**Kick-off: two-speed manual record turntable**

Our dealers want a record player for people who have come back to vinyl and will set up the arm themselves. Nothing is automatic. We plan 6,000 a year. The factory cost should stay under 140 euros, tooling included over three years. The dust cover is a separate project.

**Use**
- Plays 300 mm records (7.24 mm centre hole) at 33 1/3 and 45 rpm, within 0.3 %.
- Living rooms, two hours a day. No drive part to be replaced in ten years.
- Fits a shelf space 480 mm wide, 400 mm deep over the rear sockets and 120 mm high, also with the arm lifted by hand. Under 6 kg.

**Arm**
- Takes half-inch cartridges and the standard 8 mm four-pin plug-in headshell. We supply a 5 g, 4 mV moving-magnet cartridge that tracks at 2 to 2.5 g.
- Tracking force adjustable from 0 to 4 g, and an adjustable correction for the groove's inward pull.
- Tracking angle within 3 degrees over groove radii from 146 to 58 mm.
- Pivot friction under 0.1 g at the stylus, in each direction.
- The user can raise the stylus at least 4 mm clear of the record, and it takes at least 1.5 s to come down.

**Abuse**
- 100 N pressed down at the platter's centre, as when a tight record is pushed home.
- 10 N outward on the headshell of the parked arm.

**Electrical**
- Our standard 24 V adapter with 5.5 x 2.1 mm plug; 3 W at most.
- Line output of at least 150 mV from the supplied cartridge, a bypass for owners of a phono amplifier, and USB for recording. Phono sockets and an earth terminal at the rear.

**Who makes it**
We have turning, milling, press and wood shops, a paint line and final assembly. Regular suppliers do castings, forgings, extrusions, mouldings, glass, rubber, springs, wire forms, heat treatment, grinding, plating, motors and circuit boards.

# The design

**What a 2 g stylus asks for**

The forces that matter are tiny. At 2.3 g the stylus presses with 0.023 N, and the arm may lose only 0.1 g to friction. The abuse loads are hundreds to thousands of times larger: 100 N down through the platter, and 10 N on the parked headshell. Those loads need paths that do not run through the sensitive edges.

**Turning the platter without a belt**

A belt from a small motor is cheap, but the belt is rubber and ages, and so does an idler wheel. Ten years without a replacement rules out both. The platter therefore sits directly on the motor's spindle. A bought frameless stator and ring magnet fit in an 88 mm hole in the plinth, where the 81.6 mm rotor cup has 3.2 mm of room all round. A quartz-timed controller reads 120 tacho pulses a turn, or 67 a second at 33 1/3 rpm.

The spindle is hardened 420 stainless steel, 7.97 mm in an 8 mm oiled brass well. That 0.03 mm of play over 23.6 mm of guide lets the platter's rim move 0.03 / 23.6 x 150 = 0.2 mm. An acetal pad takes the weight. Pressed with 100 N plus about 12 N of rotor, platter and record, the spindle's 2 mm end puts 36 MPa on it.

The platter is die-cast aluminium, since steel would attract a moving-magnet cartridge. Web, rim and ribs come to about 318 cm³, or 0.86 kg. It wedges on a 1:16 taper, 11.6 mm long, with no pin to line up. With friction of 0.15 the taper grips to about 27 N mm. A record drags with about 1 N mm, so the motor's starting torque sets the limit, and the controller must keep it lower. The spindle's tip is 7.15 mm for the 7.24 mm record hole.

**Placing the arm**

A straight arm is simplest. At 223 mm long, and set short of the spindle for its best compromise, it would be 11 degrees out at both ends of the record. An S-shaped tube turns the headshell 24 degrees to the line from pivot to stylus, and the stylus passes 18 mm beyond the spindle. The error is then 2.6 degrees at 146 mm and 1.5 degrees at 58 mm. The pivot stands 205 mm from the spindle, which leaves 10 mm between the platter and the 90 mm arm base.

**A pivot for 0.1 g**

The arm weighs about 0.17 kg. On 3 mm pins in plain holes, friction would be 1.65 N x 0.15 x 1.5 mm = 0.37 N mm, or 0.17 g at the stylus: too much. So the arm rocks on two hardened 45 degree knife edges in one ground 90 degree vee. Collars on the knives take side loads, and the screw heads on the vee seat, close under the housing's cap, keep it from jumping off.

For the swing, a pillar turns in two 688 ball bearings. A nut tightened against them would load them by feel. Here it tightens on a shoulder, and a wave washer alone gives 5 N. With a friction factor of 0.002, the two bearings cost about 0.1 N mm, or 0.05 g.

**Setting the forces**

The counterweight is brass and, with its aluminium scale ring, weighs 107 g. It moves 6.2 mm a turn on a helical groove, so one turn changes the force by 107 x 6.2 / 221 = 3 g. Two sprung balls in the stub run in the groove and take up the play. The ring slips on the weight, so that the user can zero it at balance.

A hanging thread and weight would pull evenly against the groove's inward drag, but it is exposed and easily lost. A light spring under the base, stretched by a dial, is hidden. Its pull varies over the record, which stays open.

**Letting the stylus down**

A cam raises a curved bar, 41 mm from the pivot, by 1.8 mm. At the stylus that is 9.7 mm: 5.2 mm of clearance over a 1.8 mm record, and the rest leaves 0.8 mm between bar and tube while playing. Thick silicone fluid in the piston's grooves slows the fall. The raised cam rests on a second flat, past centre.

**A flat body**

The plinth is 21 mm MDF, routed from both sides. A die for a 420 x 340 mm aluminium casting would be the dearest tool of the project, and a dry living room does not need one. The electronics bay is 17 mm deep and leaves 12.4 mm above the boards, at the price of only 4 mm of MDF over it. One bent steel sheet is both bottom cover and jack panel.

**Making 6,000 a year**

- Platter and arm base are die-cast, then machined: the base at its seats and threads, the platter at its rim, top and taper. They need draft and even walls. Milling them from solid would cost more in cutting time than the dies do.
- The headshell is cast too.
- Flat pieces (trim, motor plate, anti-skate levers, lids) are blanked, with one thickness each.
- Round pieces are turned, with matching fits cut in one chucking.
- Rest, clasp, lift bar and grip are moulded.
- Yoke and cap are sawn from extrusion.
- Motor, bearings, switch, cartridge, contacts and screws are bought.

**Order of assembly**

The trim plate is stuck to the plinth. The motor is built on its plate and goes in from below. The arm is built on its base, set in from above and screwed from below. Switch, bezel and knob follow, then the cover with its boards, the lids and the feet. Platter, mat, headshell and counterweight go on last.

**Check against the brief**

- Speeds within 0.3 %: to be tested; the firmware is not yet written.
- Ten years without a drive part: to be tested. There is no belt or idler, but pad and well do wear.
- Space: met in 480 x 400 x 120 mm. 420 mm wide, about 355 mm deep over the sockets, 100 mm high parked and 106 mm with the arm lifted by hand.
- Mass: met, at an estimated 4.6 kg of 6.
- Records, cartridge and headshell: met, with the 7.15 mm tip, screws at 12.7 mm and an 8 mm plug.
- Tracking force: met, from below 0 to 8.7 g.
- Inward-pull correction: fitted, but uneven. At the 2.3 g setting it is estimated at 0.2 to 0.4 g across an LP, where 0.23 to 0.30 g is wanted. The skate lever's angle or the spring must change.
- Tracking angle: met as drawn, 2.6 of 3 degrees at worst. A cartridge 1 mm too far forward adds 0.4, so owners need a setting gauge, which isn't in the model yet.
- Pivot friction: to be tested.
- Lift: 5.2 mm as drawn, for 4 mm. The spare 1.2 mm is only 0.2 mm at the bar, so the tolerances there must be added up. The fall is estimated at 2.3 s, to be tested.
- 100 N on the platter: met by calculation. The motor plate sinks about 0.25 mm and each of its screws carries 28 N, where MDF holds over 100 N. The pad's 36 MPa is below acetal's yield, about 65 MPa.
- 10 N on the headshell: not yet shown. It becomes 10 x 221 / 61 = 36 N at the rest, with 59 MPa in the tube and at most 95 MPa in the brass post, below their yields of about 170 and at least 125 MPa. But the nylon rest grips the post over 4 mm, half of it with a 0.5 mm wall; that socket must be worked out or deepened.
- Power: estimated at 2 W, to be tested. The panel has the hole for the 5.5 x 2.1 mm socket, but the socket isn't drawn.
- Line output: 35 dB of gain makes about 0.22 V from 4 mV; to be tested. Phono sockets and earth terminal are fitted; the bypass switch and USB socket have only their panel openings, and the boards are still bare.
- Cost: not costed; it must be, against 140 euros, before release. The MDF plinth, the bought motor and the blanked sheet parts serve it.

Weak spots still to mend: the feet neither isolate nor level (they need soft pads and a thread), platter and knob lack an earth contact, and the platter lacks the finger holes it needs, since after a 100 N push its taper may hold it with some 70 N. The press-fitted shanks of stub and headshell plug need a 0.012 mm band, which is close for turning, so they may need grinding.

design.py (build123d, millimetres) builds the pieces and their assembly, and ends with product, the parts list, where each made piece names the folder of its shop programs. Its other words: bodies: what moves as one, the first standing still; joins: how the copies of a body hold; joints: a tree, each at 0 in the pose drawn; after: joints that move first; holds_by: the pair that keeps a setting, or hand, or load; stops: copies that meet at the end of a range; followers: pushed along until they touch; springs: their two ends; cables: drawn only; order: each copy with the way it comes from, and how far; show: about six seconds of the product at work; comes_out: pulls right out; pushed: stays until it is moved on; in_place: wound, tied or threaded where it sits; limbs: a latch, tab or flap that bends as part of its piece; yearly: how many are made in a year; spec: the ratings, loads, sizes and flows of such a product; turn: leaves its place by turning; tolerances: datums, sizes and fits that matter, by piece. Part 1 of 2:

FILE: design.py
"""Manual direct-drive turntable with an S-shaped knife-edge tonearm."""
from math import cos, hypot, radians, sin, sqrt, tan

from build123d import *


def polar(r, angle, centre=(0, 0)):
    return centre[0] + r * cos(radians(angle)), centre[1] + r * sin(radians(angle))


def lean(height, angle):
    return height * tan(radians(angle))


# Plinth, feet and trim
WIDTH, DEPTH, PLINTH_T, EDGE_R, CORNER_R = 420, 340, 21, 1, 1.5
UNDER = 21  # floor to the plinth's underside
FEET = [(x, y) for x in (-180, 180) for y in (-140, 140)]
FOOT_D, FOOT_GROOVE, FOOT_SEAT = 50, 11, 9
PAD_D, PAD_HOLE, PAD_T = 32, 10, 2
TRIM_T, TRIM_RIGHT, TRIM_FRONT, TRIM_REAR, TRIM_END, TRIM_SWEEP, TRIM_CORNER = 1, 198, 118, 88, 160, 92, 2.5
TOP = UNDER + PLINTH_T + TRIM_T

# Speed knob
KNOB, KNOB_ANGLE, KNOB_STEP = (177, -81.5), 34, 30
KNOB_D, KNOB_TOP, KNOB_BAR, KNOB_H, KNOB_EDGE, KNOB_DOT = 24, 2, 5.5, 12.5, 0.4, (-9, 0)
SPEED_DOTS = [polar(21, 180 + KNOB_ANGLE - i * KNOB_STEP, KNOB) for i in range(3)]
DOT_D, DOT_DEPTH = 1.2, 0.35
BEZEL_HOLE, KNOB_WELL_D, KNOB_WELL, SWITCH_WEB, SWITCH_LUG = 27, 28, 8.5, 3, (7, 0)
SWITCH_ROOM_D, SWITCH_HOLE, SWITCH_SHAFT, KNOB_HUB, KNOB_BORE = 22, 7.2, 6, 6.5, 7

# Platter and motor
SPINDLE = (-46, 0)
PLATTER_D, PLATTER_Z, PLATTER_H, MAT_D, MAT_T = 300, 46, 15, 295, 2
TIP_D, TIP_HOLE, TIP_Z = 7.15, 7.3, 57.5  # for the 7.24 mm centre hole of a record, IEC 60098
PLATTER_WEB, PLATTER_RIM, PLATTER_RIBS, PLATTER_HUB = 3.5, 5, 6, 1
JOURNAL, TAPER, TAPER_END, SPINDLE_END = 8, 1 / 16, 40, -9.5
MOTOR_HOLE, MOTOR_PLATE, MOTOR_PLATE_T, PLATE_CORNER = 88, 110, 2, 6
MOTOR_SCREWS = [(x, y) for x in (-47, 47) for y in (-47, 47)]
WELL_D, WELL_FLANGE, WELL_TOP, WELL_FLOOR, KEEP_Z = 16, 5, 15.5, -11, -5
WELL_SCREWS = [polar(13, a) for a in (90, 210, 330)]
CUP_D, CUP_T, CUP_R, CUP_Z, CUP_H, HUB_D, HUB_FLANGE = 79.2, 1.2, 4, 20, 16.5, 14, 4
CUP_SCREWS = [polar(10.5, a) for a in (90, 210, 330)]
MAGNET_Z, TACHO_GAP = CUP_Z - CUP_H, 0.5

# Electronics bay
BAY_LEFT, BAY_RIGHT, BAY_FRONT, BAY_DEPTH, BAY_R, COVER_LAP, SCREW_EDGE = -140, 95, 78, 17, 7, 14, 9
SHEET, BEND_R, PANEL_H, PANEL_Y = 1, 1, 20, DEPTH / 2 + 1
COVER_SCREWS = [(x, y) for x in (BAY_LEFT - SCREW_EDGE, BAY_RIGHT + SCREW_EDGE) for y in (100, 155)] + [(x, BAY_FRONT - SCREW_EDGE) for x in (-100, 20)]
BOARD_W, BOARD_L, BOARD_T, STANDOFF = 84, 72, 1.6, 4
BOARDS = [(x, PANEL_Y - 0.5 - BOARD_L / 2) for x in (-94, -4)]  # drive and phono
BOARD_HOLES = [(x, y) for x in (-37, 37) for y in (-31, 28)]
BOARD_TOP = UNDER - SHEET + STANDOFF + BOARD_T
PORT_X = 16  # a socket and a slide switch stand either side of each board's middle
HEADERS = {"motor": (20, -29), "speed": (-12, -29), "feed": (36, 0), "supply": (-36, 0), "arm": (20, -29), "out": (36, 8)}  # on the boards
JACKS, JACK_Z, EARTH_X = (66, 83), 30, 51
PANEL_HOLES = [(BOARDS[0][0] - PORT_X, BOARD_TOP + 6.5, 10), *[(x, JACK_Z, 6.2) for x in JACKS], (EARTH_X, JACK_Z, 3)]  # x, z, d
PANEL_WINDOWS = [(BOARDS[0][0] + PORT_X, BOARD_TOP + 2.4, 7, 5), (BOARDS[1][0] - PORT_X, BOARD_TOP + 5.6, 13, 12),
                 (BOARDS[1][0] + PORT_X, BOARD_TOP + 3.6, 11, 7)]  # standby, USB-B, bypass: x, z, w, h
LID_D, LID_SCREWS, GROOVE_W, GROOVE_DEPTH, PILOT = 50, [(-20, 0), (20, 0)], 6, 5, 10

# Arm base; places from the pillar's axis, heights from the trim plate
PIVOT = (141, 84)
BASE_D, BASE_RIM, CONE_D, DECK, NOSE_Z, NOSE_Y, DECK_D, NOSE_D, DECK_DRAFT = 90, 3.5, 41.5, 23.5, 11, -60.5, 28, 20, 6
ROOF, DRAFT = 20, 2.5
BASE_SCREWS = [polar(31, a) for a in (90, 210, 330)]
BEARING_D, BEARING_W, PILLAR_D, PILLAR_END, PILLAR_SHOULDER, PILLAR_STEP, PILLAR_FLAT = 16, 5, 8, -5, 3, 10, 2.5
WAVE_GAP, KEY_R, KEY_D = 0.8, 5.5, 1.5  # a wave washer preloads the bearings, and a pin keys the pillar to the yoke
BEARING_Z = PILLAR_SHOULDER + WAVE_GAP
BEARING_SEATS = [(BEARING_D - 0.01, BEARING_Z), (BEARING_D + 0.02, BEARING_Z + BEARING_W)]  # for two 688: the lower passes freely through the upper seat
DIAL, DIAL_D, DIAL_Z, DIAL_H, DIAL_TICKS, DIAL_STEP = (25.5, 3), 19, 20, 5.5, 5, 30
DIAL_SHAFT, DIAL_STUB, DIAL_FLAT, LEVER_Z, CRANK_R, CRANK_ANGLE, DIAL_RANGE = 6, 4.5, 1.85, 0.4, 9, 125, (-50, 70)
DIAL_RING = 1.35  # the squeezed 1.5 mm O-ring that keeps the dial where it is set
DIAL_MARK = 315  # the ticks, 0 to 4 g, are read against a dot on the base
FIRST_TICK = DIAL_MARK - CRANK_ANGLE - DIAL_RANGE[1]
DIAL_BOSS_Z = LEVER_Z + SHEET + DIAL_RING
SKATE_R, SKATE_ANGLE, EYE_D = 7.5, 10, 1.2  # with the dial at zero and the arm on its rest, crank and lever point at each other
SWING = 49  # the stylus then stands 37 mm from the spindle; a single's last groove lies at 49 (IEC 60098)
RECESS = [((0, 0), 38), (DIAL, 24), ((0, -26), 30)]  # room under the base
RECESS_DEPTH, WIRE_HOLE = 6, 14
GROOVES = [(SPINDLE, (SPINDLE[0], BAY_FRONT + 5)), (KNOB, (70, BAY_FRONT + 5)), (PIVOT, (BAY_RIGHT - 5, PIVOT[1] + 4))]  # for wires

# Lift and rest
LIFT, LIFT_GUIDE, RAIL_R, RAIL_ARC, RAIL_Z, LIFT_HUB_Z = (0, -37), (6.5, -35), 41, (-89, -100 - SWING), 31, 29.4
RAIL_PAD = 0.5  # its friction keeps the raised arm in place against the anti-skate
LEVER_X, LEVER_WIRE, LEVER_RISE, LEVER_BEND_R, LEVER_BEND, LEVER_OUT, LEVER_TIP, THROW = 17.5, 2.5, 12, 5, 28, 30, 17.5, 74
GRIP_D, GRIP_L, GRIP_BORE = 6, 17, 12
CAM_Y, CAM_Z, CAM_D, STROKE, CAM_FLAT, CAM_ENDS = -21.5, 6.5, 8, 1.8, 17, (-12, 21)
DETENT = 0.2  # depth of the cam's second flat, on which the raised lift rests past centre
FOOT_W, FOOT_T, FOOT_DROP, FOOT_BEND, FOOT_ENDS = 12.5, 1.2, 6, 3.5, (-4, CAM_Y - LIFT[1] + 3)
PISTON_Z = CAM_Z + CAM_D / 2 - DETENT - FOOT_DROP + FOOT_T
PISTON_D, PISTON_L, CYLINDER_D, CYLINDER_Z, CYLINDER_TAIL, GUIDE_D = 4, 26.5, 7, 15, 5.6, 3
KEEPER_SCREWS, KEEPER_Z = [(x, -28.5) for x in (-9.5, 9.5)], CAM_Z - CAM_D / 2
BASE_TAPS, TAP_DEPTH = [(3, 2.5, BASE_SCREWS, 0), (2, 1.6, KEEPER_SCREWS, KEEPER_Z)], 7  # thread, core, places, height
POST, POST_D, POST_GRIP, REST_Z, REST_TOP, REST_Y = (0, -61), 4, 4, 30.5, 52.5, (-63.5, -56.5)
CLASP_PIN, CLASP_T, CLASP_SHUT, CLASP_OPEN = (4.5, 33.3), 3.8, -2, 77
CLASP_SHOULDER, CLASP_THREAD, CLASP_NOSE, NOSE_ANGLE = (3.5, 4), 2.5, 2, 82  # a DIN 923 screw, and the nose that snaps over the tube

# Pivot housing
HOUSE_W, HOUSE_L, HOUSE_H, HOUSE_Z, HOUSE_CHAMFER = 35, 24, 30, 27, 2.5
WINDOW_W, WINDOW_Z, WINDOW_TOP, SEAM, TONGUE = 23, 5.5, 25, 18, 3
CAP_SCREWS, CAP_SCREW_Z, KNIFE_D, KNIFE_RELIEF = (-8, 8), 22.5, 4, 4.2
KNIFE_ANGLE, KNIFE_L, KNIFE_SHANK, COLLAR_D, COLLAR_T = 45, 3, 6.8, 6, 1
SEAT_W, SEAT_VEE, END_PLAY, SEAT_SCREWS = 6, 1.5, 0.3, [(-4, 0), (4, 0)]
SEAT_L = WINDOW_W - 2 * COLLAR_T - END_PLAY
KNIFE_Z = HOUSE_Z + SEAM

# Tube, headshell and counterweight
TUBE_D, TUBE_WALL, TUBE_Z, TUBE_START = 9, 0.5, 40.5, 11
TUBE_PATH = [(57.5, 21, 60), (24.5, -53, 50), (11.5, 0, 0)]  # straight, then the bend's angle and radius
OFFSET = -sum(angle for _, angle, _ in TUBE_PATH)
BLOCK_D, BLOCK_FRONT, BLOCK_REAR, SEAT_Y, WIRE_END = 14, 25, -14, KNIFE_Z - SEAT_VEE - TUBE_Z, -2
SOCKET_BACK, SOCKET_SCREW, AZIMUTH_HOLE = 16.5, 20.5, 2.6  # the wide hole in the tube lets the socket be rolled 4 degrees each way
PLUG_D, PLUG_END, PLUG_PIN, PIN_D, PIN_TIP = 8, 10.5, 6, 1.5, 5.5  # EIA 8 mm four-pin headshell plug
PLUG_FLANGE, WASHER_D, WASHER_T, SOCKET_FRONT, NUT_FRONT, NUT_KNURL, NUT_BACK = 1.5, 12.5, 1, 2.35, 3.2, 9.5, 14.8
PLUG_BORE, SOCKET_D, SOCKET_SLOT, SOCKET_FLOOR, SOCKET_SHOULDER, SOCKET_ROOM = 5.6, 9.6, 8, 14, 15, (6, 18.5)
NUT_BORE, NUT_LEAD, NUT_GROOVE, FINE = SOCKET_D + 0.1, 2.5, PIN_D + 0.1, 0.75
SHELL_L, SHELL_W, SHELL_NECK, SHELL_STEP, SHELL_TOP, SHELL_T, SHELL_BLOCK, SHELL_H, SHANK_D = 54, 20, 14, 32, 5.5, 3.5, 6.5, 12, 7
SHELL_SLOPE, SHELL_NOSE, SLOT_SEAT = 17, 1.5, 2
CARTRIDGE_SCREWS = [(x, -41) for x in (-6.35, 6.35)]  # half-inch cartridge mount, IEC 60098
STYLUS = (0, -47, -13.5)
PINS = [(x, z) for x in (-1.4, 1.4) for z in (-1.4, 1.4)]
WEIGHT_D, WEIGHT_Y, WEIGHT_L, RING_D, RING_L, RING_TICKS, TICK_W, TICK_DEPTH = 28, 33.5, 21, 27, 6, 30, 0.4, 0.3
RING_TICK, DIAL_TICK, STUB_LINE = (9, 11.3), (6, 8.2), (16, 48)
STUB_D, STUB_END, STUB_SHANK, STUB_SEAT = 10, 64, 6, 8
BALL_Y, BALL_D, BALL_OUT, BALL_FLOOR, BALL_LIP, BALL_MOUTH, BALL_SEAT, BALL_TAP = 38, 3, 3.88, -0.2, 4.4, 2.8, 3.3, 1
LEAD, HELIX_DEPTH, HELIX_TIP, SPIGOT_D, SPIGOT_L = 6.2, 0.9, 1, 20, 4.6  # 3 g a turn
RING_WIRE, RING_WRAP, RING_GROOVE, RING_SEAT, TANG_R, TANG_L = 0.6, 270, (2, 2.7), 20.7, 1, 1.5  # the scale ring's friction spring
BALLS = [BALL_Y, BALL_Y + 2 * LEAD]  # one at least runs in the groove over the weight's whole travel

UP = (Align.CENTER, Align.CENTER, Align.MIN)
CUT = Mode.SUBTRACT


def spin(*points, mode=Mode.ADD):
    """Revolves a profile of (diameter, z) points."""
    with BuildSketch(Plane.XZ) as section:
        Polygon(*[(d / 2, z) for d, z in points], align=None)
    revolve(section.sketch, Axis.Z, mode=mode)


def rod(d, z0, z1, at=((0, 0),), mode=Mode.ADD):
    with Locations(*[(x, y, z0) for x, y in at]):
        Cylinder(d / 2, z1 - z0, align=UP, mode=mode)


def boss(d, z0, z1, at=((0, 0),), draft=DRAFT, mode=Mode.ADD):
    """A drafted round, d across at z0."""
    with Locations(*[(x, y, z0) for x, y in at]):
        Cone(d / 2, d / 2 + lean(z1 - z0, draft), z1 - z0, align=UP, mode=mode)


def hole(d, depth, at, along):
    with Locations(Plane(at, z_dir=along)):
        Cylinder(d / 2, depth, align=UP, mode=CUT)


def dimple(x, y, z):
    with Locations((x, y, z - DOT_DEPTH)):
        Cone(0, DOT_D / 2, DOT_DEPTH, align=UP, mode=CUT)


def ticks(z, radii, count, step, start=0):
    with BuildSketch(Plane.XY.offset(z)) as marks:
        with PolarLocations(sum(radii) / 2, count, start, count * step):
            SlotCenterToCenter(radii[1] - radii[0], TICK_W)
    extrude(marks.sketch, -TICK_DEPTH, taper=30, mode=CUT)


def link(d1, d2, length):
    """Two circles, the second on +x, joined by their tangents."""
    s = (d1 - d2) / 2 / length
    c = sqrt(1 - s * s)
    a, b = (d1 / 2 * s, d1 / 2 * c), (length + d2 / 2 * s, d2 / 2 * c)
    with BuildSketch() as outline:
        with BuildLine():
            Line((a[0], -a[1]), (b[0], -b[1]))
            ThreePointArc((b[0], -b[1]), (length + d2 / 2, 0), b)
            Line(b, a)
            ThreePointArc(a, (-d1 / 2, 0), (a[0], -a[1]))
        make_face()
    return outline.sketch


def helical_groove(section, lead, z, turns):
    """Cuts a groove of (radius, z) section that passes +x at the height z."""
    with BuildPart(mode=Mode.PRIVATE) as turn:
        with BuildSketch(Plane.XZ):
            Polygon(*section, align=None)
        sweep(path=Edge.make_helix(lead, lead, section[0][0]), is_frenet=True)
    for i in turns:
        add(Pos(Z=z + i * lead) * turn.part, mode=CUT)


def shifted(points, by):
    return [(x + by[0], y + by[1]) for x, y in points]


# Body

def recess():
    with BuildSketch() as room:
        for centre, d in RECESS:
            with Locations(*shifted([centre], PIVOT)):
                Circle(d / 2)
        fillet([v for v in room.vertices() if sum(abs(hypot(v.X - PIVOT[0] - x, v.Y - PIVOT[1] - y) - d / 2) < 0.01 for (x, y), d in RECESS) == 2], 2)
    return room.sketch


PILOTS = shifted(MOTOR_SCREWS, SPINDLE) + COVER_SCREWS + shifted(LID_SCREWS, KNOB) + [(PIVOT[0], PIVOT[1] + x) for x, _ in LID_SCREWS]


def make_plinth():
    with BuildPart() as plinth:
        with BuildSketch():
            RectangleRounded(WIDTH, DEPTH, CORNER_R)
        extrude(amount=PLINTH_T)
        fillet(plinth.edges().group_by(Axis.Z)[-1], EDGE_R)
        with BuildSketch():  # electronics bay, open to the rear
            with Locations((BAY_LEFT, BAY_FRONT)):
                RectangleRounded(BAY_RIGHT - BAY_LEFT, DEPTH / 2, BAY_R, align=Align.MIN)
        extrude(amount=BAY_DEPTH, mode=CUT)
        with BuildSketch():
            for start, end in GROOVES:
                SlotArc(Edge.make_line(start, end), GROOVE_W)
        extrude(amount=GROOVE_DEPTH, mode=CUT)
        extrude(Pos(Z=PLINTH_T) * recess(), -RECESS_DEPTH, mode=CUT)
        for d, at in (MOTOR_HOLE, [SPINDLE]), (WIRE_HOLE, [PIVOT]), (SWITCH_HOLE, [KNOB]), (2.1, shifted([SWITCH_LUG], KNOB)), (3.4, shifted(BASE_SCREWS, PIVOT)):
            rod(d, 0, PLINTH_T, at, CUT)
        rod(8, 0, 3, shifted(BASE_SCREWS, PIVOT), CUT)
        rod(KNOB_WELL_D, PLINTH_T - KNOB_WELL, PLINTH_T, [KNOB], CUT)
        rod(SWITCH_ROOM_D, 0, PLINTH_T - KNOB_WELL - SWITCH_WEB, [KNOB], CUT)
        rod(2.1, 0, PILOT, PILOTS, CUT)
        rod(3, 0, PILOT + 2, FEET, CUT)
    return plinth.part


def make_trim_plate():
    with BuildPart() as plate:
        with BuildSketch() as outline:
            step = TRIM_FRONT - TRIM_REAR
            rise = sqrt(step * (2 * TRIM_SWEEP - step))
            with BuildLine():
                Polyline((TRIM_FRONT, 0), (TRIM_FRONT, -TRIM_END), (TRIM_RIGHT, -TRIM_END), (TRIM_RIGHT, TRIM_END), (TRIM_REAR, TRIM_END), (TRIM_REAR, rise))
                RadiusArc((TRIM_REAR, rise), (TRIM_FRONT, 0), TRIM_SWEEP)
            make_face()
            fillet([v for v in outline.vertices() if abs(v.Y) > 1], TRIM_CORNER)
            add(recess(), mode=CUT)
        extrude(amount=TRIM_T, dir=(0, 0, 1))
        rod(BEZEL_HOLE, 0, TRIM_T, [KNOB], CUT)
        rod(3.4, 0, TRIM_T, shifted(BASE_SCREWS, PIVOT), CUT)
        for x, y in SPEED_DOTS:
            dimple(x, y, TRIM_T)
    return plate.part


def make_foot():
    top, d, g = UNDER - 0.5, FOOT_D, FOOT_GROOVE
    with BuildPart() as foot:
        spin((9, PAD_T), (PAD_D + 0.4, PAD_T), (PAD_D + 0.4, 1), (d - 8, 1), (d, 4.5), (d, g - 0.5), (d - 1, g), (d, g + 0.5),
             (d, top - 0.5), (d - 1, top), (PAD_D + 0.4, top), (PAD_D + 0.4, UNDER - PAD_T), (4.5, UNDER - PAD_T), (4.5, FOOT_SEAT), (9, FOOT_SEAT))
    return foot.part


def make_ring(d, bore, height):
    with BuildPart() as ring:
        spin((bore, 0), (d, 0), (d, height), (bore, height))
    return ring.part


def make_foot_pad():
    return make_ring(PAD_D, PAD_HOLE, PAD_T)


def make_bezel():  # floats in its hole, and is centred on the knob before the glue sets
    with BuildPart() as bezel:
        spin((KNOB_D + 0.6, -3), (BEZEL_HOLE - 0.6, -3), (BEZEL_HOLE - 0.6, 0), (34, 0), (34, 0.6), (28, KNOB_TOP), (KNOB_D + 0.6, KNOB_TOP))
    return bezel.part


def knob_blank():
    end, bore = -KNOB_HUB, SWITCH_SHAFT
    with BuildPart() as blank:
        spin((0, KNOB_H), (KNOB_D - 2 * KNOB_EDGE, KNOB_H), (KNOB_D, KNOB_H - KNOB_EDGE), (KNOB_D, -1), (12, -1), (12, end), (bore + 0.8, end), (bore, end + 1),
             (bore, end + KNOB_BORE), (0, end + KNOB_BORE))
    return blank.part


def make_knob():
    with BuildPart() as knob:
        add(knob_blank())
        with BuildSketch(Plane.YZ):
            half = KNOB_BAR / 2
            Polygon((half, KNOB_TOP), (KNOB_D, KNOB_TOP), (KNOB_D, KNOB_H), (half - KNOB_EDGE, KNOB_H), (half, KNOB_H - KNOB_EDGE), align=None)
            mirror(about=Plane.YZ)
        extrude(amount=KNOB_D, both=True, mode=CUT)
        dimple(*KNOB_DOT, KNOB_H)
    return knob.part


def make_bottom_cover():  # with the jack panel; it meets the motor plate and the arm's pocket lid
    left, right, front = BAY_LEFT - COVER_LAP, PIVOT[0] - LID_D / 2 - 0.5, MOTOR_PLATE / 2 + 0.5
    with BuildPart() as cover:
        with BuildSketch(Plane.YZ.offset(left)) as section:
            Polygon((front, 0), (PANEL_Y + SHEET, 0), (PANEL_Y + SHEET, PANEL_H), (PANEL_Y, PANEL_H), (PANEL_Y, SHEET), (front, SHEET), align=None)
            fillet(section.vertices().sort_by_distance((PANEL_Y, SHEET))[0], BEND_R)
            fillet(section.vertices().sort_by_distance((PANEL_Y + SHEET, 0))[0], BEND_R + SHEET)
        extrude(amount=right - left)
        fillet(cover.edges().filter_by(Axis.Z).group_by(Axis.Y)[0] + cover.edges().filter_by(Axis.Y).group_by(Axis.Z)[-1], 2)
        rod(3.2, 0, SHEET, COVER_SCREWS, CUT)
        rod(4.2, 0, SHEET, [p for board in BOARDS for p in shifted(BOARD_HOLES, board)], CUT)
        with BuildSketch(Plane.XZ.offset(-PANEL_Y)):
            for x, z, d in PANEL_HOLES:
                with Locations((x, z - UNDER + SHEET)):
                    Circle(d / 2)
            for x, z, w, h in PANEL_WINDOWS:
                with Locations((x, z - UNDER + SHEET)):
                    RectangleRounded(w, h, 0.6)
        extrude(amount=-SHEET, mode=CUT)
    return cover.part


def make_pocket_lid():
    with BuildPart() as lid:
        rod(LID_D, 0, SHEET)
        rod(3.2, 0, SHEET, LID_SCREWS, CUT)
    return lid.part


def make_board():  # the speed controller's firmware is left out
    with BuildPart() as board:
        Box(BOARD_W, BOARD_L, BOARD_T, align=UP)
        rod(3.2, 0, BOARD_T, BOARD_HOLES, CUT)
    return board.part


# Drive; the motor's heights count from the plinth's underside

def taper_d(z):
    return TIP_D + (TAPER_END - z) * TAPER


def platter_casting(stock=0):
    web, rim = PLATTER_H - PLATTER_WEB, PLATTER_D - 2 * PLATTER_RIM
    with BuildPart() as platter:
        spin((0, PLATTER_HUB), (17, PLATTER_HUB), (18.2, web - 1.5), (21, web), (rim - 4, web), (rim - 1.2, web - 1.5), (rim, -stock), (PLATTER_D + 3 * stock, -stock),
             (PLATTER_D + 2 * stock, PLATTER_H + stock), (0, PLATTER_H + stock))
        with BuildSketch(Plane.XY.offset(web)):  # ribs
            with PolarLocations(rim / 4 + 3, PLATTER_RIBS):
                SlotOverall(rim / 2 - 2, 3.2)
        extrude(amount=-6, taper=4)
        fillet([e for e in platter.edges().filter_by(GeomType.LINE).filter_by_position(Axis.Z, web - 0.01, web + 0.01) if e.length > rim / 3 and abs(e.center().Y) > 1], 0.8)
    return platter.part

def make_platter():
    seat = taper_d(PLATTER_Z - UNDER + PLATTER_HUB)
    with BuildPart() as platter:
        add(platter_casting())
        chamfer(platter.edges().group_by(Axis.Z)[-1], 1.5)
        chamfer(platter.edges().group_by(Axis.Z)[0].sort_by(SortBy.RADIUS)[-1], 0.5)
        spin((0, PLATTER_HUB), (seat, PLATTER_HUB), (seat - (PLATTER_H - PLATTER_HUB) * TAPER, PLATTER_H), (0, PLATTER_H), mode=CUT)
        rod(TIP_HOLE, PLATTER_HUB, PLATTER_H, mode=CUT)  # the taper's small end clears the spindle's tip
    return platter.part


def make_mat():
    return make_ring(MAT_D, TIP_HOLE, MAT_T)


def make_spindle():
    journal, seat, end = JOURNAL - 0.03, JOURNAL + 0.03, SPINDLE_END
    with BuildPart() as spindle:
        spin((0, end), (2, end), (journal, end + 1), (journal, KEEP_Z - 2), (5, KEEP_Z - 2), (5, KEEP_Z + 2), (journal, KEEP_Z + 2), (journal, WELL_TOP),
             (seat, WELL_TOP + 0.5), (seat, TAPER_END - (seat - TIP_D) / TAPER), (TIP_D, TAPER_END), (TIP_D, TIP_Z - 5), (2.6, TIP_Z - 0.4), (1.6, TIP_Z), (0, TIP_Z))
    return spindle.part


def make_motor_plate():
    with BuildPart() as plate:
        with BuildSketch():
            RectangleRounded(MOTOR_PLATE, MOTOR_PLATE, PLATE_CORNER)
        extrude(amount=MOTOR_PLATE_T)
        rod(WELL_D + 0.1, 0, MOTOR_PLATE_T, mode=CUT)
        rod(3.2, 0, MOTOR_PLATE_T, MOTOR_SCREWS + WELL_SCREWS, CUT)
    return plate.part


def make_bearing_well():  # the spindle runs in the oiled brass itself
    end, d = WELL_FLOOR - 2, WELL_D - 0.04
    with BuildPart() as well:
        spin((0, end), (d - 1, end), (d, end + 0.5), (d, 0), (32, 0), (32, WELL_FLANGE), (d, WELL_FLANGE), (d, WELL_TOP - 0.5), (d - 1, WELL_TOP),
             (JOURNAL + 0.8, WELL_TOP), (JOURNAL, WELL_TOP - 0.4), (JOURNAL, WELL_FLOOR), (0, WELL_FLOOR))
        rod(3, 0, WELL_FLANGE, WELL_SCREWS, CUT)
        hole(3, WELL_D / 2, (WELL_D / 2, 0, KEEP_Z), (-1, 0, 0))
    return well.part


def make_thrust_pad():
    with BuildPart() as pad:
        rod(JOURNAL - 0.2, 0, SPINDLE_END - WELL_FLOOR)
    return pad.part


def make_rotor_hub():
    h = HUB_FLANGE
    with BuildPart() as hub:
        spin((JOURNAL + 0.6, -h), (27, -h), (27, 0), (HUB_D, 0), (HUB_D, h - 0.5), (HUB_D - 1, h), (JOURNAL, h), (JOURNAL, 0.3 - h))
        rod(3, -h, 0, CUP_SCREWS, CUT)
    return hub.part


def cup_form(grow, bottom=-CUP_H):
    with BuildPart() as form:
        rod(CUP_D + 2 * grow, bottom, grow)
        fillet(form.edges().group_by(Axis.Z)[-1], CUP_R + grow)
    return form.part


def make_rotor_cup():
    with BuildPart() as cup:
        add(cup_form(CUP_T))
        add(cup_form(0), mode=CUT)
        rod(HUB_D + 0.1, 0, CUP_T, mode=CUT)
        rod(3.2, 0, CUP_T, CUP_SCREWS, CUT)
    return cup.part


def make_stator():
    with BuildPart() as stator:
        spin((WELL_D, 0), (34, 0), (34, 6), (WELL_D, 6))
        with PolarLocations(25, 12):
            with Locations((0, 0, 3)):
                Box(18, 4, 6)
                Box(12, 9, 10)
        with BuildSketch():
            for angle in range(0, 360, 30):
                SlotArc(Edge.make_circle(33.8, start_angle=angle - 10, end_angle=angle + 10), 2.4)
        extrude(amount=6)
        face = MAGNET_Z - TACHO_GAP - WELL_FLANGE  # the sensor board: Hall sensors, and a printed tacho coil under the magnet's end face
        spin((44, face - 0.8), (80, face - 0.8), (80, face), (44, face))
    return stator.part


# Arm base

def base_skin():
    with BuildPart() as skin:
        spin((0, 0), (BASE_D, 0), (BASE_D - 0.4, BASE_RIM), (CONE_D, DIAL_Z), (0, DIAL_Z))
        grow = 2 * lean(DECK, DECK_DRAFT)
        extrude(Rot(Z=-90) * link(DECK_D + grow, NOSE_D + grow, -NOSE_Y), DECK, dir=(0, 0, 1), taper=DECK_DRAFT)
        chamfer(skin.edges().group_by(Axis.Z)[-1], 0.8)
        boss(DIAL_D + 2, 1, DIAL_Z, [DIAL], -1.5)
        boss(1.8, 9.7, 11.6, [polar(12, DIAL_MARK, DIAL)], -12)
    return skin.part


def base_hollow():
    stops = [(DIAL, polar(CRANK_R, CRANK_ANGLE + a + side * 34.2, DIAL)) for a, side in zip(DIAL_RANGE, (-1, 1))]  # of the dial
    stops.append(tuple(polar(r, SKATE_ANGLE - SWING - 25.7) for r in (9, 10)))  # of the swing
    with BuildPart() as hollow:
        spin((0, 0), (BASE_D - 5, 0), (BASE_D - 5.3, 2.2), (CONE_D - 2, DIAL_Z - 2.5), (0, DIAL_Z - 2.5))
        with BuildSketch():
            with Locations((0, -26.3)):
                RectangleRounded(21, 32, 3)
        extrude(amount=ROOF, taper=4)
        boss(DIAL_D - 2.5, 0, DIAL_Z - 2.5, [DIAL], -DRAFT)
        boss(BEARING_D + 4, BEARING_Z - 1, ROOF, mode=CUT)
        boss(7, 0, ROOF, BASE_SCREWS, mode=CUT)
        boss(CYLINDER_D + 4, CYLINDER_Z, ROOF, [LIFT], mode=CUT)
        with BuildSketch(Plane.XY.offset(ROOF)):  # round the lift bar's guide
            SlotArc(Edge.make_line(LIFT_GUIDE, KEEPER_SCREWS[1]), 6.5)
        extrude(amount=CYLINDER_Z - ROOF, taper=DRAFT, mode=CUT)
        boss(DIAL_SHAFT + 3, DIAL_BOSS_Z, ROOF, [DIAL], mode=CUT)
        boss(4, 0.2, ROOF, [pin for _, pin in stops], mode=CUT)
        with BuildSketch(Plane.XY.offset(ROOF)):
            for web in stops:
                SlotArc(Edge.make_line(*web), 4)
        extrude(amount=DIAL_BOSS_Z + 0.3 - ROOF, taper=DRAFT, mode=CUT)
        boss(4.5, KEEPER_Z, ROOF, KEEPER_SCREWS, mode=CUT)
        with BuildSketch(Plane.XY.offset(ROOF)):  # saddles of the camshaft
            with Locations(*[(x, CAM_Y - 1) for x, _ in KEEPER_SCREWS]):
                SlotOverall(16, 4.2, rotation=90)
        extrude(amount=KEEPER_Z - ROOF, taper=DRAFT, mode=CUT)
        with BuildSketch(Plane.YZ.offset(CAM_ENDS[0] - 1)):
            with Locations((CAM_Y, KEEPER_Z)):
                SlotCenterToCenter(CAM_D + 0.2, CAM_D + 0.2, rotation=90)
            split(bisect_by=Plane.XZ, keep=Keep.BOTTOM)
        extrude(amount=CAM_ENDS[1] - CAM_ENDS[0] + 2)
    return hollow.part


def bearing_core():
    with BuildPart() as core:
        boss(BEARING_D - 2.4, BEARING_Z - 1, DECK, draft=2.2)
    return core.part


def base_casting():
    with BuildPart() as base:
        add(base_skin())
        with BuildSketch(Plane.XZ) as relief:  # the bracket's nose stands free
            Polygon((BASE_D / 2 + 0.1, 0), (BASE_D, 0), (BASE_D, NOSE_Z), (BASE_D / 2 + 0.6, NOSE_Z), align=None)
            fillet(relief.vertices().sort_by_distance((BASE_D / 2, NOSE_Z))[0], 2.5)
        revolve(axis=Axis.Z, mode=CUT)
        with BuildSketch(Plane.XY.offset(NOSE_Z - 4)) as pocket:
            with Locations((0, NOSE_Y + 2.5)):
                Rectangle(18.6, 23.8)
            fillet(pocket.vertices().group_by(Axis.Y)[0], 9)
            fillet(pocket.vertices().group_by(Axis.Y)[-1], 2)
        extrude(amount=ROOF + 5 - NOSE_Z, taper=4, mode=CUT)
        boss(POST_D + 3, DECK - 7, DECK - 1, [POST])
        add(base_hollow(), mode=CUT)
        with BuildSketch(Plane.XY.offset(KEEPER_Z)):  # the lift lever's slot
            with Locations((LEVER_X, CAM_Y - 5.05)):
                SlotOverall(14.4, 4.4, rotation=90)
        extrude(amount=ROOF - KEEPER_Z, taper=DRAFT, mode=CUT)
        add(bearing_core(), mode=CUT)
        boss(CYLINDER_D - 0.6, CYLINDER_Z, DECK, [LIFT], -3, CUT)
        boss(DIAL_SHAFT - 0.4, DIAL_BOSS_Z, DIAL_Z, [DIAL], -2.2, CUT)
    return base.part


def make_arm_base():
    with BuildPart() as base:
        add(base_casting())
        for d, z in BEARING_SEATS:
            rod(d, z, DECK, mode=CUT)
        rod(CYLINDER_D, CYLINDER_Z, DECK, [LIFT], CUT)
        rod(GUIDE_D, CYLINDER_Z, DECK, [LIFT_GUIDE], CUT)
        rod(POST_D, DECK - 7, DECK, [POST], CUT)
        rod(DIAL_SHAFT, DIAL_BOSS_Z, DIAL_Z, [DIAL], CUT)
        for d, core, at, z in BASE_TAPS:
            rod(d, z, z + TAP_DEPTH, at, CUT)
            rod(core, z, z + TAP_DEPTH + 1.3, at, CUT)
    return base.part


def make_bearing_spacer():
    return make_ring(BEARING_D - 0.1, BEARING_D - 2, DECK - BEARING_Z - 2 * BEARING_W)


def make_pillar():  # the nut tightens on its shoulder, and only the wave washer loads the balls
    top, d, seat, step = HOUSE_Z + WINDOW_Z, PILLAR_D, PILLAR_D - 0.02, PILLAR_SHOULDER
    with BuildPart() as pillar:
        spin((3, PILLAR_END), (5, PILLAR_END), (6, PILLAR_END + 0.5), (6, step - 1.6), (5, step - 1.6), (5, step), (d - 0.4, step), (seat, step + 0.4), (seat, DECK),
             (10.4, DECK), (10.4, DECK + 0.6), (14, DECK + 0.6), (14, HOUSE_Z), (d + 0.04, HOUSE_Z), (d + 0.04, top - 0.5), (d - 0.5, top), (4.5, top), (4.5, PILLAR_STEP), (3, PILLAR_STEP))
        with Locations((-PILLAR_FLAT - 1, 0, PILLAR_END)):  # keys the anti-skate lever
            Box(2, d, step - 1 - PILLAR_END, align=UP, mode=CUT)
        rod(KEY_D, DECK, HOUSE_Z, [polar(KEY_R, 90 - SKATE_ANGLE)], CUT)
    return pillar.part


def keyed_lever(hub, reach, bore, flat):
    with BuildPart() as lever:
        extrude(link(hub, 5, reach), SHEET, dir=(0, 0, 1))
        with BuildSketch():
            Circle(bore / 2)
            split(bisect_by=Plane.YZ.offset(-flat))
            with Locations((reach, 0)):
                Circle(EYE_D / 2)
        extrude(amount=SHEET, mode=CUT)
    return lever.part


def make_skate_lever():
    return keyed_lever(11, SKATE_R, 6.1, PILLAR_FLAT + 0.05)


def make_dial_crank():
    return keyed_lever(9, CRANK_R, DIAL_STUB + 0.1, DIAL_FLAT + 0.05)


def make_dial():
    top, neck, end, shaft = DIAL_H, LEVER_Z + SHEET - DIAL_Z, LEVER_Z + 0.1 - DIAL_Z, DIAL_SHAFT - 0.06
    with BuildPart() as dial:
        spin((0, end), (DIAL_STUB, end), (DIAL_STUB, neck), (shaft, neck), (shaft, 0), (DIAL_D - 1, 0), (DIAL_D, 0.5), (DIAL_D, top - 0.6), (DIAL_D - 1.2, top), (0, top))
        with Locations((-DIAL_FLAT - 1, 0, end)):
            Box(2, DIAL_SHAFT, neck - end, align=UP, mode=CUT)
        rod(2, end, end + 6, mode=CUT)
        rod(1.6, end, end + 7.5, mode=CUT)
        ticks(top, DIAL_TICK, DIAL_TICKS, DIAL_STEP, FIRST_TICK)
    return dial.part


# Lift and rest

def make_camshaft():
    a, b = CAM_ENDS
    with BuildPart() as shaft:
        spin((0, a), (CAM_D - 0.6, a), (CAM_D, a + 0.3), (CAM_D, b - 0.3), (CAM_D - 0.6, b), (0, b))
        for angle, depth in (90, DETENT + STROKE), (90 + THROW, DETENT):  # lowered and raised
            with PolarLocations(CAM_D - depth, 1, angle):
                Box(CAM_D, CAM_D, CAM_FLAT, mode=CUT)
        hole(LEVER_WIRE + 0.05, CAM_D, (*polar(CAM_D / 2, 90 + THROW), LEVER_X), (*polar(1, THROW - 90), 0))
    return shaft.part


def make_cam_keeper():
    with BuildPart() as keeper:
        with BuildSketch():
            with Locations((0, -25.5)):
                RectangleRounded(25, 12.5, 2.5)
        extrude(amount=SHEET)
        rod(2.2, 0, SHEET, KEEPER_SCREWS, CUT)
    return keeper.part


def lever_path():
    with BuildLine(Plane.YZ) as path:
        rise = Line((0, -CAM_D / 2), (0, LEVER_RISE))
        bend = JernArc((0, LEVER_RISE), (0, 1), LEVER_BEND_R, -LEVER_BEND)
        PolarLine(bend @ 1, LEVER_TIP, direction=bend % 1)
    return path.wire()


def make_lift_lever():
    with BuildPart() as lever:
        with BuildSketch(Plane.XY.offset(-CAM_D / 2)):
            Circle(LEVER_WIRE / 2)
        sweep(path=lever_path())
    return lever.part


def make_lever_grip():
    with BuildPart() as grip:
        spin((LEVER_WIRE + 0.35, 0), (GRIP_D - 0.9, 0), (GRIP_D, GRIP_L - 1), (GRIP_D - 0.6, GRIP_L - 0.3), (GRIP_D - 2, GRIP_L), (0, GRIP_L),
             (0, GRIP_BORE + 2), (LEVER_WIRE - 0.3, GRIP_BORE + 2), (LEVER_WIRE + 0.12, GRIP_BORE))
    return grip.part


def make_lift_cylinder():  # its tail reaches down inside the spring, so that the guide is longer than the foot's reach
    step, end, d = CYLINDER_Z - DECK, PISTON_Z + 0.7 - DECK, CYLINDER_D + 0.04
    with BuildPart() as cylinder:
        spin((PISTON_D, end), (CYLINDER_TAIL, end), (CYLINDER_TAIL, step), (d - 0.3, step), (d, step + 0.6), (d, 0), (9.5, 0), (9.5, 3.2), (8.9, 3.5), (PISTON_D, 3.5))
    return cylinder.part


def make_lift_piston():
    with BuildPart() as piston:
        rod(PISTON_D - 0.04, 0, PISTON_L)
        for z in 9, 13:  # grooves for the damping fluid
            spin((PISTON_D - 0.6, z), (PISTON_D, z), (PISTON_D, z + 1.3), (PISTON_D - 0.6, z + 1.3), mode=CUT)
        for z, way in (0, 1), (PISTON_L, -1):
            hole(2, 4.6, (0, 0, z), (0, 0, way))
            hole(1.6, 6, (0, 0, z), (0, 0, way))
    return piston.part


def make_lift_foot():  # cranked; it runs between the keeper's bosses, which keep it within the cam's flats
    (front, rear), t, leg = FOOT_ENDS, FOOT_T, FOOT_BEND + FOOT_T
    with BuildPart() as foot:
        with BuildSketch(Plane.YZ) as section:
            Polygon((front, 0), (leg + t, 0), (leg + t, FOOT_DROP), (rear, FOOT_DROP), (rear, FOOT_DROP + t), (leg, FOOT_DROP + t), (leg, t), (front, t), align=None)
            for corner, r in ((leg, t), t), ((leg + t, FOOT_DROP), t), ((leg + t, 0), 2 * t), ((leg, FOOT_DROP + t), 2 * t):
                fillet(section.vertices().sort_by_distance(corner)[0], r)
        extrude(amount=FOOT_W / 2, both=True)
        ends = foot.edges().filter_by(Axis.Z).group_by(Axis.Y)
        fillet(ends[0] + ends[-1], 2)
        rod(2.2, 0, t, mode=CUT)
    return foot.part


def make_lift_bar():
    top, piston_top = TUBE_Z - TUBE_D / 2 - RAIL_PAD, PISTON_Z + PISTON_L
    with BuildPart() as bar:
        with BuildSketch(Plane.XY.offset(RAIL_Z)):
            SlotArc(Edge.make_circle(RAIL_R, start_angle=RAIL_ARC[1], end_angle=RAIL_ARC[0]), 3.3)
        extrude(amount=top - RAIL_Z, taper=1)
        boss(2.6, top - 0.1, top + 3, [polar(RAIL_R, RAIL_ARC[1])], -3)
        rod(9, LIFT_HUB_Z, RAIL_Z, [LIFT])
        boss(9, RAIL_Z, piston_top + 1.5, [LIFT], -1)
        with BuildSketch(Plane.XY.offset(RAIL_Z)):
            SlotArc(Edge.make_line(LIFT, LIFT_GUIDE), GUIDE_D + 1)
        extrude(amount=2, taper=1)
        boss(GUIDE_D - 0.4, DECK - 3, RAIL_Z, [LIFT_GUIDE], 0.6)  # keeps the bar from turning
        rod(PISTON_D + 0.1, LIFT_HUB_Z, piston_top, [LIFT], CUT)
        rod(2.2, piston_top, top, [LIFT], CUT)
    return bar.part


def make_lift_pad():
    with BuildPart() as pad:
        with BuildSketch():
            SlotArc(Edge.make_circle(RAIL_R, start_angle=RAIL_ARC[1] + 4.5, end_angle=RAIL_ARC[0]), 3.1)
        extrude(amount=RAIL_PAD)
    return pad.part


def make_rest_post():  # its top is knurled
    top, d = REST_Z + POST_GRIP - DECK, POST_D + 0.03
    with BuildPart() as post:
        spin((0, -6), (d - 0.6, -6), (d, -5.5), (d, 0), (9, 0), (9, 3.7), (8.4, 4), (d, 4), (d, top - 0.4), (d - 0.6, top), (0, top))
    return post.part


def rest_moulding():
    seat, y = TUBE_Z - TUBE_D / 2 - 0.3, sum(REST_Y) / 2
    with BuildPart() as rest:
        with BuildSketch(Plane.XY.offset(REST_Z)):
            with Locations((1.5, POST[1] - 0.5)):
                RectangleRounded(12, 10, 1)
        extrude(amount=2, taper=1)
        with BuildSketch(Plane.XY.offset(REST_Z)):
            with Locations((2, y)):
                RectangleRounded(11, REST_Y[1] - REST_Y[0], 1)
        extrude(amount=seat - REST_Z, taper=0.6)
        with BuildSketch(Plane.XY.offset(REST_Z)):
            with Locations((TUBE_D / 2 + 1.5, y)):
                RectangleRounded(3, REST_Y[1] - REST_Y[0], 1)
        extrude(amount=REST_TOP - REST_Z, taper=0.6)
        rod(POST_D, REST_Z, REST_Z + POST_GRIP, [POST], CUT)
    return rest.part


def make_rest():
    with BuildPart() as rest:
        add(rest_moulding())
        hole(CLASP_THREAD, 12, (CLASP_PIN[0], REST_Y[1], CLASP_PIN[1]), (0, -1, 0))
    return rest.part


def make_clasp():
    tube = (-CLASP_PIN[0], TUBE_Z - CLASP_PIN[1])
    with BuildPart() as clasp:
        with BuildSketch():
            with Locations(tube):
                Circle(TUBE_D / 2 + 2.5)
            split(bisect_by=Plane.YZ.offset(tube[0] + 1.5), keep=Keep.BOTTOM)
            add(link(6.6, 4, 4), rotation=165)
            SlotArc(Edge.make_line((tube[0] - 1.5, tube[1] + 5.5), (tube[0] - 1.5, tube[1] + 12)), 2.4)
            SlotArc(Edge.make_circle(hypot(*tube), start_angle=40, end_angle=Vector(1, 0).get_angle(Vector(tube))), TUBE_D + 0.7, mode=CUT)
            with Locations(polar((TUBE_D + CLASP_NOSE) / 2, NOSE_ANGLE, tube)):
                Circle(CLASP_NOSE / 2)
            Circle(CLASP_SHOULDER[0] / 2 + 0.1, mode=CUT)
        extrude(amount=CLASP_T, dir=(0, 0, 1))
    return clasp.part


# Pivot

def mirrored(half):
    return half + [(-x, z) for x, z in half[::-1]]


W, T, C = HOUSE_W / 2, WINDOW_W / 2, HOUSE_CHAMFER
YOKE_SECTION = mirrored([(T, WINDOW_Z), (T, WINDOW_TOP), (T + TONGUE, WINDOW_TOP), (T + TONGUE, SEAM), (W, SEAM), (W, C), (W - C, 0)])
CAP_SECTION = mirrored([(T + TONGUE + 0.1, WINDOW_TOP), (T + TONGUE + 0.1, SEAM + 0.2), (W, SEAM + 0.2), (W, HOUSE_H - C), (W - C, HOUSE_H)])


def make_yoke():
    with BuildPart() as yoke:
        with BuildSketch(Plane.XZ):
            Polygon(*YOKE_SECTION, align=None)
        extrude(amount=HOUSE_L / 2, both=True)
        rod(PILLAR_D, 0, WINDOW_Z, mode=CUT)
        rod(KEY_D, 0, WINDOW_Z, [(0, KEY_R)], CUT)
        hole(KNIFE_D, HOUSE_W, (W, 0, SEAM), (-1, 0, 0))
        for side in -1, 1:
            hole(KNIFE_RELIEF, W - T - TONGUE, (side * W, 0, SEAM), (-side, 0, 0))
        for y in CAP_SCREWS:
            hole(2, HOUSE_W, (W, y, CAP_SCREW_Z), (-1, 0, 0))
    return yoke.part


def make_cap():
    with BuildPart() as cap:
        with BuildSketch(Plane.XZ):
            Polygon(*CAP_SECTION, align=None)
        extrude(amount=HOUSE_L / 2, both=True)
        hole(KNIFE_RELIEF, HOUSE_W, (W, 0, SEAM), (-1, 0, 0))
        with Locations(*[Plane((side * W, y, CAP_SCREW_Z), z_dir=(side, 0, 0)) for side in (-1, 1) for y in CAP_SCREWS]):
            CounterSinkHole(1.1, 2.25, 4, 90)
    return cap.part


def knife_blank():  # pressed in from the window, up to its collar
    d, end = KNIFE_D + 0.02, -KNIFE_SHANK
    with BuildPart() as blank:
        spin((0, end), (d - 0.4, end), (d, end + 0.6), (d, -COLLAR_T), (COLLAR_D, -COLLAR_T), (COLLAR_D, 0), (d, 0), (d, KNIFE_L), (0, KNIFE_L))
    return blank.part


def make_knife():
    with BuildPart() as knife:
        add(knife_blank())
        with BuildSketch():  # the edge lies on the axis and points up
            Circle(KNIFE_D)
            Polygon((0, 0), polar(2 * KNIFE_D, -90 - KNIFE_ANGLE / 2), polar(2 * KNIFE_D, -90 + KNIFE_ANGLE / 2), align=None, mode=CUT)
        extrude(amount=KNIFE_L, mode=CUT)
        with Locations((0, 0, -KNIFE_SHANK)):  # slot to line the edge up
            Box(1, 2 * KNIFE_D, 0.8, align=UP, mode=CUT)
    return knife.part

def make_knife_seat():  # one 90 degree vee for both edges; the heads of its screws stand 0.5 under the cap and keep it on them
    with BuildPart() as seat:
        with BuildSketch(Plane.YZ):
            with Locations((0, SEAT_W / 2)):
                Rectangle(SEAT_W, SEAT_W)
            Polygon((-SEAT_VEE, 0), (SEAT_VEE, 0), (0, SEAT_VEE), align=None, mode=CUT)
        extrude(amount=SEAT_L / 2, both=True)
        rod(2.2, 0, SEAT_W, SEAT_SCREWS, CUT)
    return seat.part


def block_blank():
    a, b, d = BLOCK_REAR, BLOCK_FRONT, BLOCK_D
    with BuildPart() as blank:
        spin((STUB_SHANK, a), (d - 1, a), (d, a + 0.5), (d, b - 0.8), (d - 1.6, b), (TUBE_D + 0.1, b), (TUBE_D + 0.1, TUBE_START), (4, TUBE_START),
             (4, WIRE_END), (0, WIRE_END), (0, a + STUB_SEAT + 1), (STUB_SHANK, a + STUB_SEAT + 1))
    return blank.part


def make_pivot_block():
    with BuildPart() as block:
        add(block_blank())
        with Locations((0, SEAT_Y + SEAT_W / 2)):  # keys the knife seat
            Box(BLOCK_D, SEAT_W, SEAT_W + 0.1, mode=CUT)
        for x, _ in SEAT_SCREWS:
            hole(2, 4.8, (x, SEAT_Y, 0), (0, -1, 0))
            hole(1.6, 6, (x, SEAT_Y, 0), (0, -1, 0))
        with Locations(Plane.XZ.offset(BLOCK_D / 2)):
            CounterSinkHole(1.5, 2.3, BLOCK_D / 2, 90)  # the wires drop straight into the pillar
    return block.part


# Counterweight

def make_stub():
    start, d, shank = -BLOCK_REAR, STUB_D - 0.05, STUB_SHANK + 0.03
    with BuildPart() as stub:
        spin((0, start - STUB_SEAT), (shank - 0.6, start - STUB_SEAT), (shank, start - STUB_SEAT + 0.6), (shank, start), (d, start), (d, STUB_END - 0.6), (d - 1.2, STUB_END), (0, STUB_END))
        for z in BALLS:  # each goes in from behind, and the narrow mouth keeps it when the weight is off
            for size, end in (BALL_MOUTH, d), (BALL_SEAT, BALL_LIP), (4, BALL_TAP):
                hole(size, d / 2 + end, (-d / 2, 0, z), (1, 0, 0))
            with Locations(Plane((BALL_LIP, 0, z), z_dir=(1, 0, 0))):  # the drill's cone backs the lip
                Cone(BALL_SEAT / 2, BALL_MOUTH / 2, lean((BALL_SEAT - BALL_MOUTH) / 2, 31), align=UP, mode=CUT)
        with BuildSketch(Plane.XZ.offset(d / 2)) as line:  # the scale ring is read against it
            SlotArc(Edge.make_line(*[(0, z) for z in STUB_LINE]), TICK_W)
        extrude(line.sketch, -TICK_DEPTH, taper=30, mode=CUT)
    return stub.part


def weight_blank():
    d, s, bore, (a, b) = WEIGHT_D, SPIGOT_D, STUB_D, RING_GROOVE
    with BuildPart() as blank:
        spin((bore, -SPIGOT_L), (s - 0.8, -SPIGOT_L), (s, 0.4 - SPIGOT_L), (s, -b), (18, -b), (18, -a), (s, -a), (s, 0), (d - 1, 0), (d, 0.5),
             (d, WEIGHT_L - 1), (d - 2, WEIGHT_L), (bore, WEIGHT_L))
    return blank.part


def make_counterweight():
    r, half = STUB_D / 2, HELIX_TIP / 2
    mouth = half + lean(HELIX_DEPTH + 0.3, 30)
    with BuildPart() as weight:
        add(weight_blank())
        helical_groove([(r - 0.3, -mouth), (r + HELIX_DEPTH, -half), (r + HELIX_DEPTH, half), (r - 0.3, mouth)], LEAD, BALL_Y - WEIGHT_Y, range(-2, 3))  # for the balls
        hole(1, TANG_L + 1.3, (SPIGOT_D / 2, -TANG_R, -sum(RING_GROOVE) / 2), (-1, 0, 0))  # for the ring spring's tang
    return weight.part


def make_ring_spring():  # springs out into the scale ring's groove, keeps the ring on and lets it slip at about 15 N mm
    r = (RING_SEAT - RING_WIRE) / 2
    with BuildPart() as spring:
        with BuildLine():
            tang = Line((r - TANG_R - TANG_L, -TANG_R), (r - TANG_R, -TANG_R))
            JernArc(tang @ 1, (1, 0), TANG_R, 90)
            CenterArc((0, 0), r, 0, RING_WRAP)
        with BuildSketch(Plane(tang @ 0, z_dir=(1, 0, 0))):
            Circle(RING_WIRE / 2)
        sweep()
    return spring.part


def make_scale_ring():
    d, bore, (a, b) = RING_D, SPIGOT_D + 0.1, RING_GROOVE
    with BuildPart() as ring:
        spin((bore + 1.2, 0), (d - 0.8, 0), (d, 0.4), (d, RING_L - 2.5), (d - 3, RING_L), (STUB_D + 2.5, RING_L), (STUB_D + 2.5, SPIGOT_L + 0.2), (bore, SPIGOT_L + 0.2),
             (bore, b), (RING_SEAT, b), (RING_SEAT, a), (bore, a), (bore, 1))
        ticks(RING_L, RING_TICK, RING_TICKS, 360 / RING_TICKS)
    return ring.part


# Tube and headshell; socket, nut and plug count from the headshell's rear face toward the pivot

def tube_path():
    with BuildLine() as path:
        at, way = Vector(0, -TUBE_START), Vector(0, -1)
        for length, angle, radius in TUBE_PATH:
            at = Line(at, at + way * length) @ 1
            if angle:
                bend = JernArc(at, way, radius, angle)
                at, way = bend @ 1, bend % 1
    return path.wire()


SHELL_AT = Pos(tube_path() @ 1) * Rot(Z=-OFFSET) * Pos(Y=-SOCKET_BACK)


def make_arm_tube():
    with BuildPart() as tube:
        with BuildSketch(Plane.XZ.offset(TUBE_START)):
            Circle(TUBE_D / 2)
            Circle(TUBE_D / 2 - TUBE_WALL, mode=CUT)
        sweep(path=tube_path())
        hole(AZIMUTH_HOLE, TUBE_D / 2, (SHELL_AT * Pos(0, SOCKET_SCREW, -TUBE_D / 2)).position, (0, 0, 1))
    return tube.part


def make_socket():  # the nut turns on it, between its flange and the collar
    a, b, spigot, (room, end) = SOCKET_FRONT, SOCKET_BACK, TUBE_D - 2 * TUBE_WALL - 0.1, SOCKET_ROOM
    with BuildPart() as socket:
        spin((PLUG_D + 0.4, a), (13, a), (13, NUT_FRONT), (SOCKET_D, NUT_FRONT), (SOCKET_D, SOCKET_SHOULDER), (spigot, SOCKET_SHOULDER), (spigot, b + 8), (spigot - 0.8, b + 8.5),
             (3, b + 8.5), (3, end), (room, end), (room, SOCKET_FLOOR), (PLUG_D, SOCKET_FLOOR), (PLUG_D, a + 0.3))
        with BuildSketch(Plane.XZ):  # keys the plug's pin, and leaves it 1.2 mm of draw to spare
            with Locations((0, a)):
                SlotOverall(2 * (SOCKET_SLOT - a), PIN_D + 0.06, rotation=90)
        extrude(amount=PLUG_D, mode=CUT)
        hole(2, TUBE_D / 2, (0, TUBE_D / 2, SOCKET_SCREW), (0, -1, 0))
    return socket.part


def make_socket_collar():
    return make_ring(12, TUBE_D - 2 * TUBE_WALL, SOCKET_BACK - SOCKET_SHOULDER)


def nut_blank():  # its wide band is knurled
    a, b = NUT_FRONT, NUT_BACK
    with BuildPart() as blank:
        spin((NUT_BORE, a), (13.1, a), (13.5, a + 0.2), (13.5, NUT_KNURL - 0.5), (14.5, NUT_KNURL), (14.5, b - 0.5), (13.5, b), (NUT_BORE, b))
    return blank.part


def make_lock_nut():  # its square groove picks up the plug's pin at any angle, and draws the plug's flange onto the washer
    r, root, half = NUT_BORE / 2 - 0.3, PIN_TIP + 0.2, NUT_GROOVE / 2
    with BuildPart() as nut:
        add(nut_blank())
        helical_groove([(r, -half), (root, -half), (root, half), (r, half)], NUT_LEAD, PLUG_PIN - PIN_D / 2 + half, range(-2, 4))
    return nut.part


def make_plug():
    d, shank, end = PLUG_D - 0.04, SHANK_D + 0.03, PLUG_END
    with BuildPart() as plug:
        spin((PLUG_BORE, -SHELL_BLOCK), (shank - 0.4, -SHELL_BLOCK), (shank, 0.5 - SHELL_BLOCK), (shank, 0), (11, 0), (11, PLUG_FLANGE), (d, PLUG_FLANGE), (d, end - 0.4),
             (d - 0.8, end), (PLUG_BORE, end))
        hole(PIN_D, PLUG_D / 2, (0, -PLUG_D / 2, PLUG_PIN), (0, 1, 0))
    return plug.part


def make_headshell_washer():  # stretched over the plug
    return make_ring(WASHER_D, PLUG_D - 0.25, WASHER_T)


FINGER_Y, FINGER_W, FINGER_T = -SHELL_STEP - 1.5, 3, 1.8
FINGER = [(SHELL_W / 2, SHELL_TOP), (SHELL_W / 2 + 6.5, SHELL_TOP - 0.9), (SHELL_W / 2 + 12.5, SHELL_TOP - 3.5)]


def cartridge_slots():
    with BuildPart() as slots:
        for depth, width in (SLOT_SEAT, 4.9), (SHELL_T, 2.9):
            with BuildSketch(Plane.XY.offset(SHELL_TOP)):
                with Locations(*shifted(CARTRIDGE_SCREWS, (0, -2))):
                    SlotCenterToCenter(9, width, rotation=90)
            extrude(amount=-depth, taper=2)
    return slots.part


def shell_block():
    w, n = SHELL_W / 2, SHELL_NECK / 2
    with BuildPart() as block:
        with BuildSketch(Plane.XY.offset(SHELL_TOP)):
            Polygon(*mirrored([(n, 0), (n, 3 - SHELL_STEP), (w, -SHELL_STEP), (w, -SHELL_L)])[::-1], align=None)
        extrude(amount=SHELL_H, dir=(0, 0, -1), taper=1.5)
    return block.part
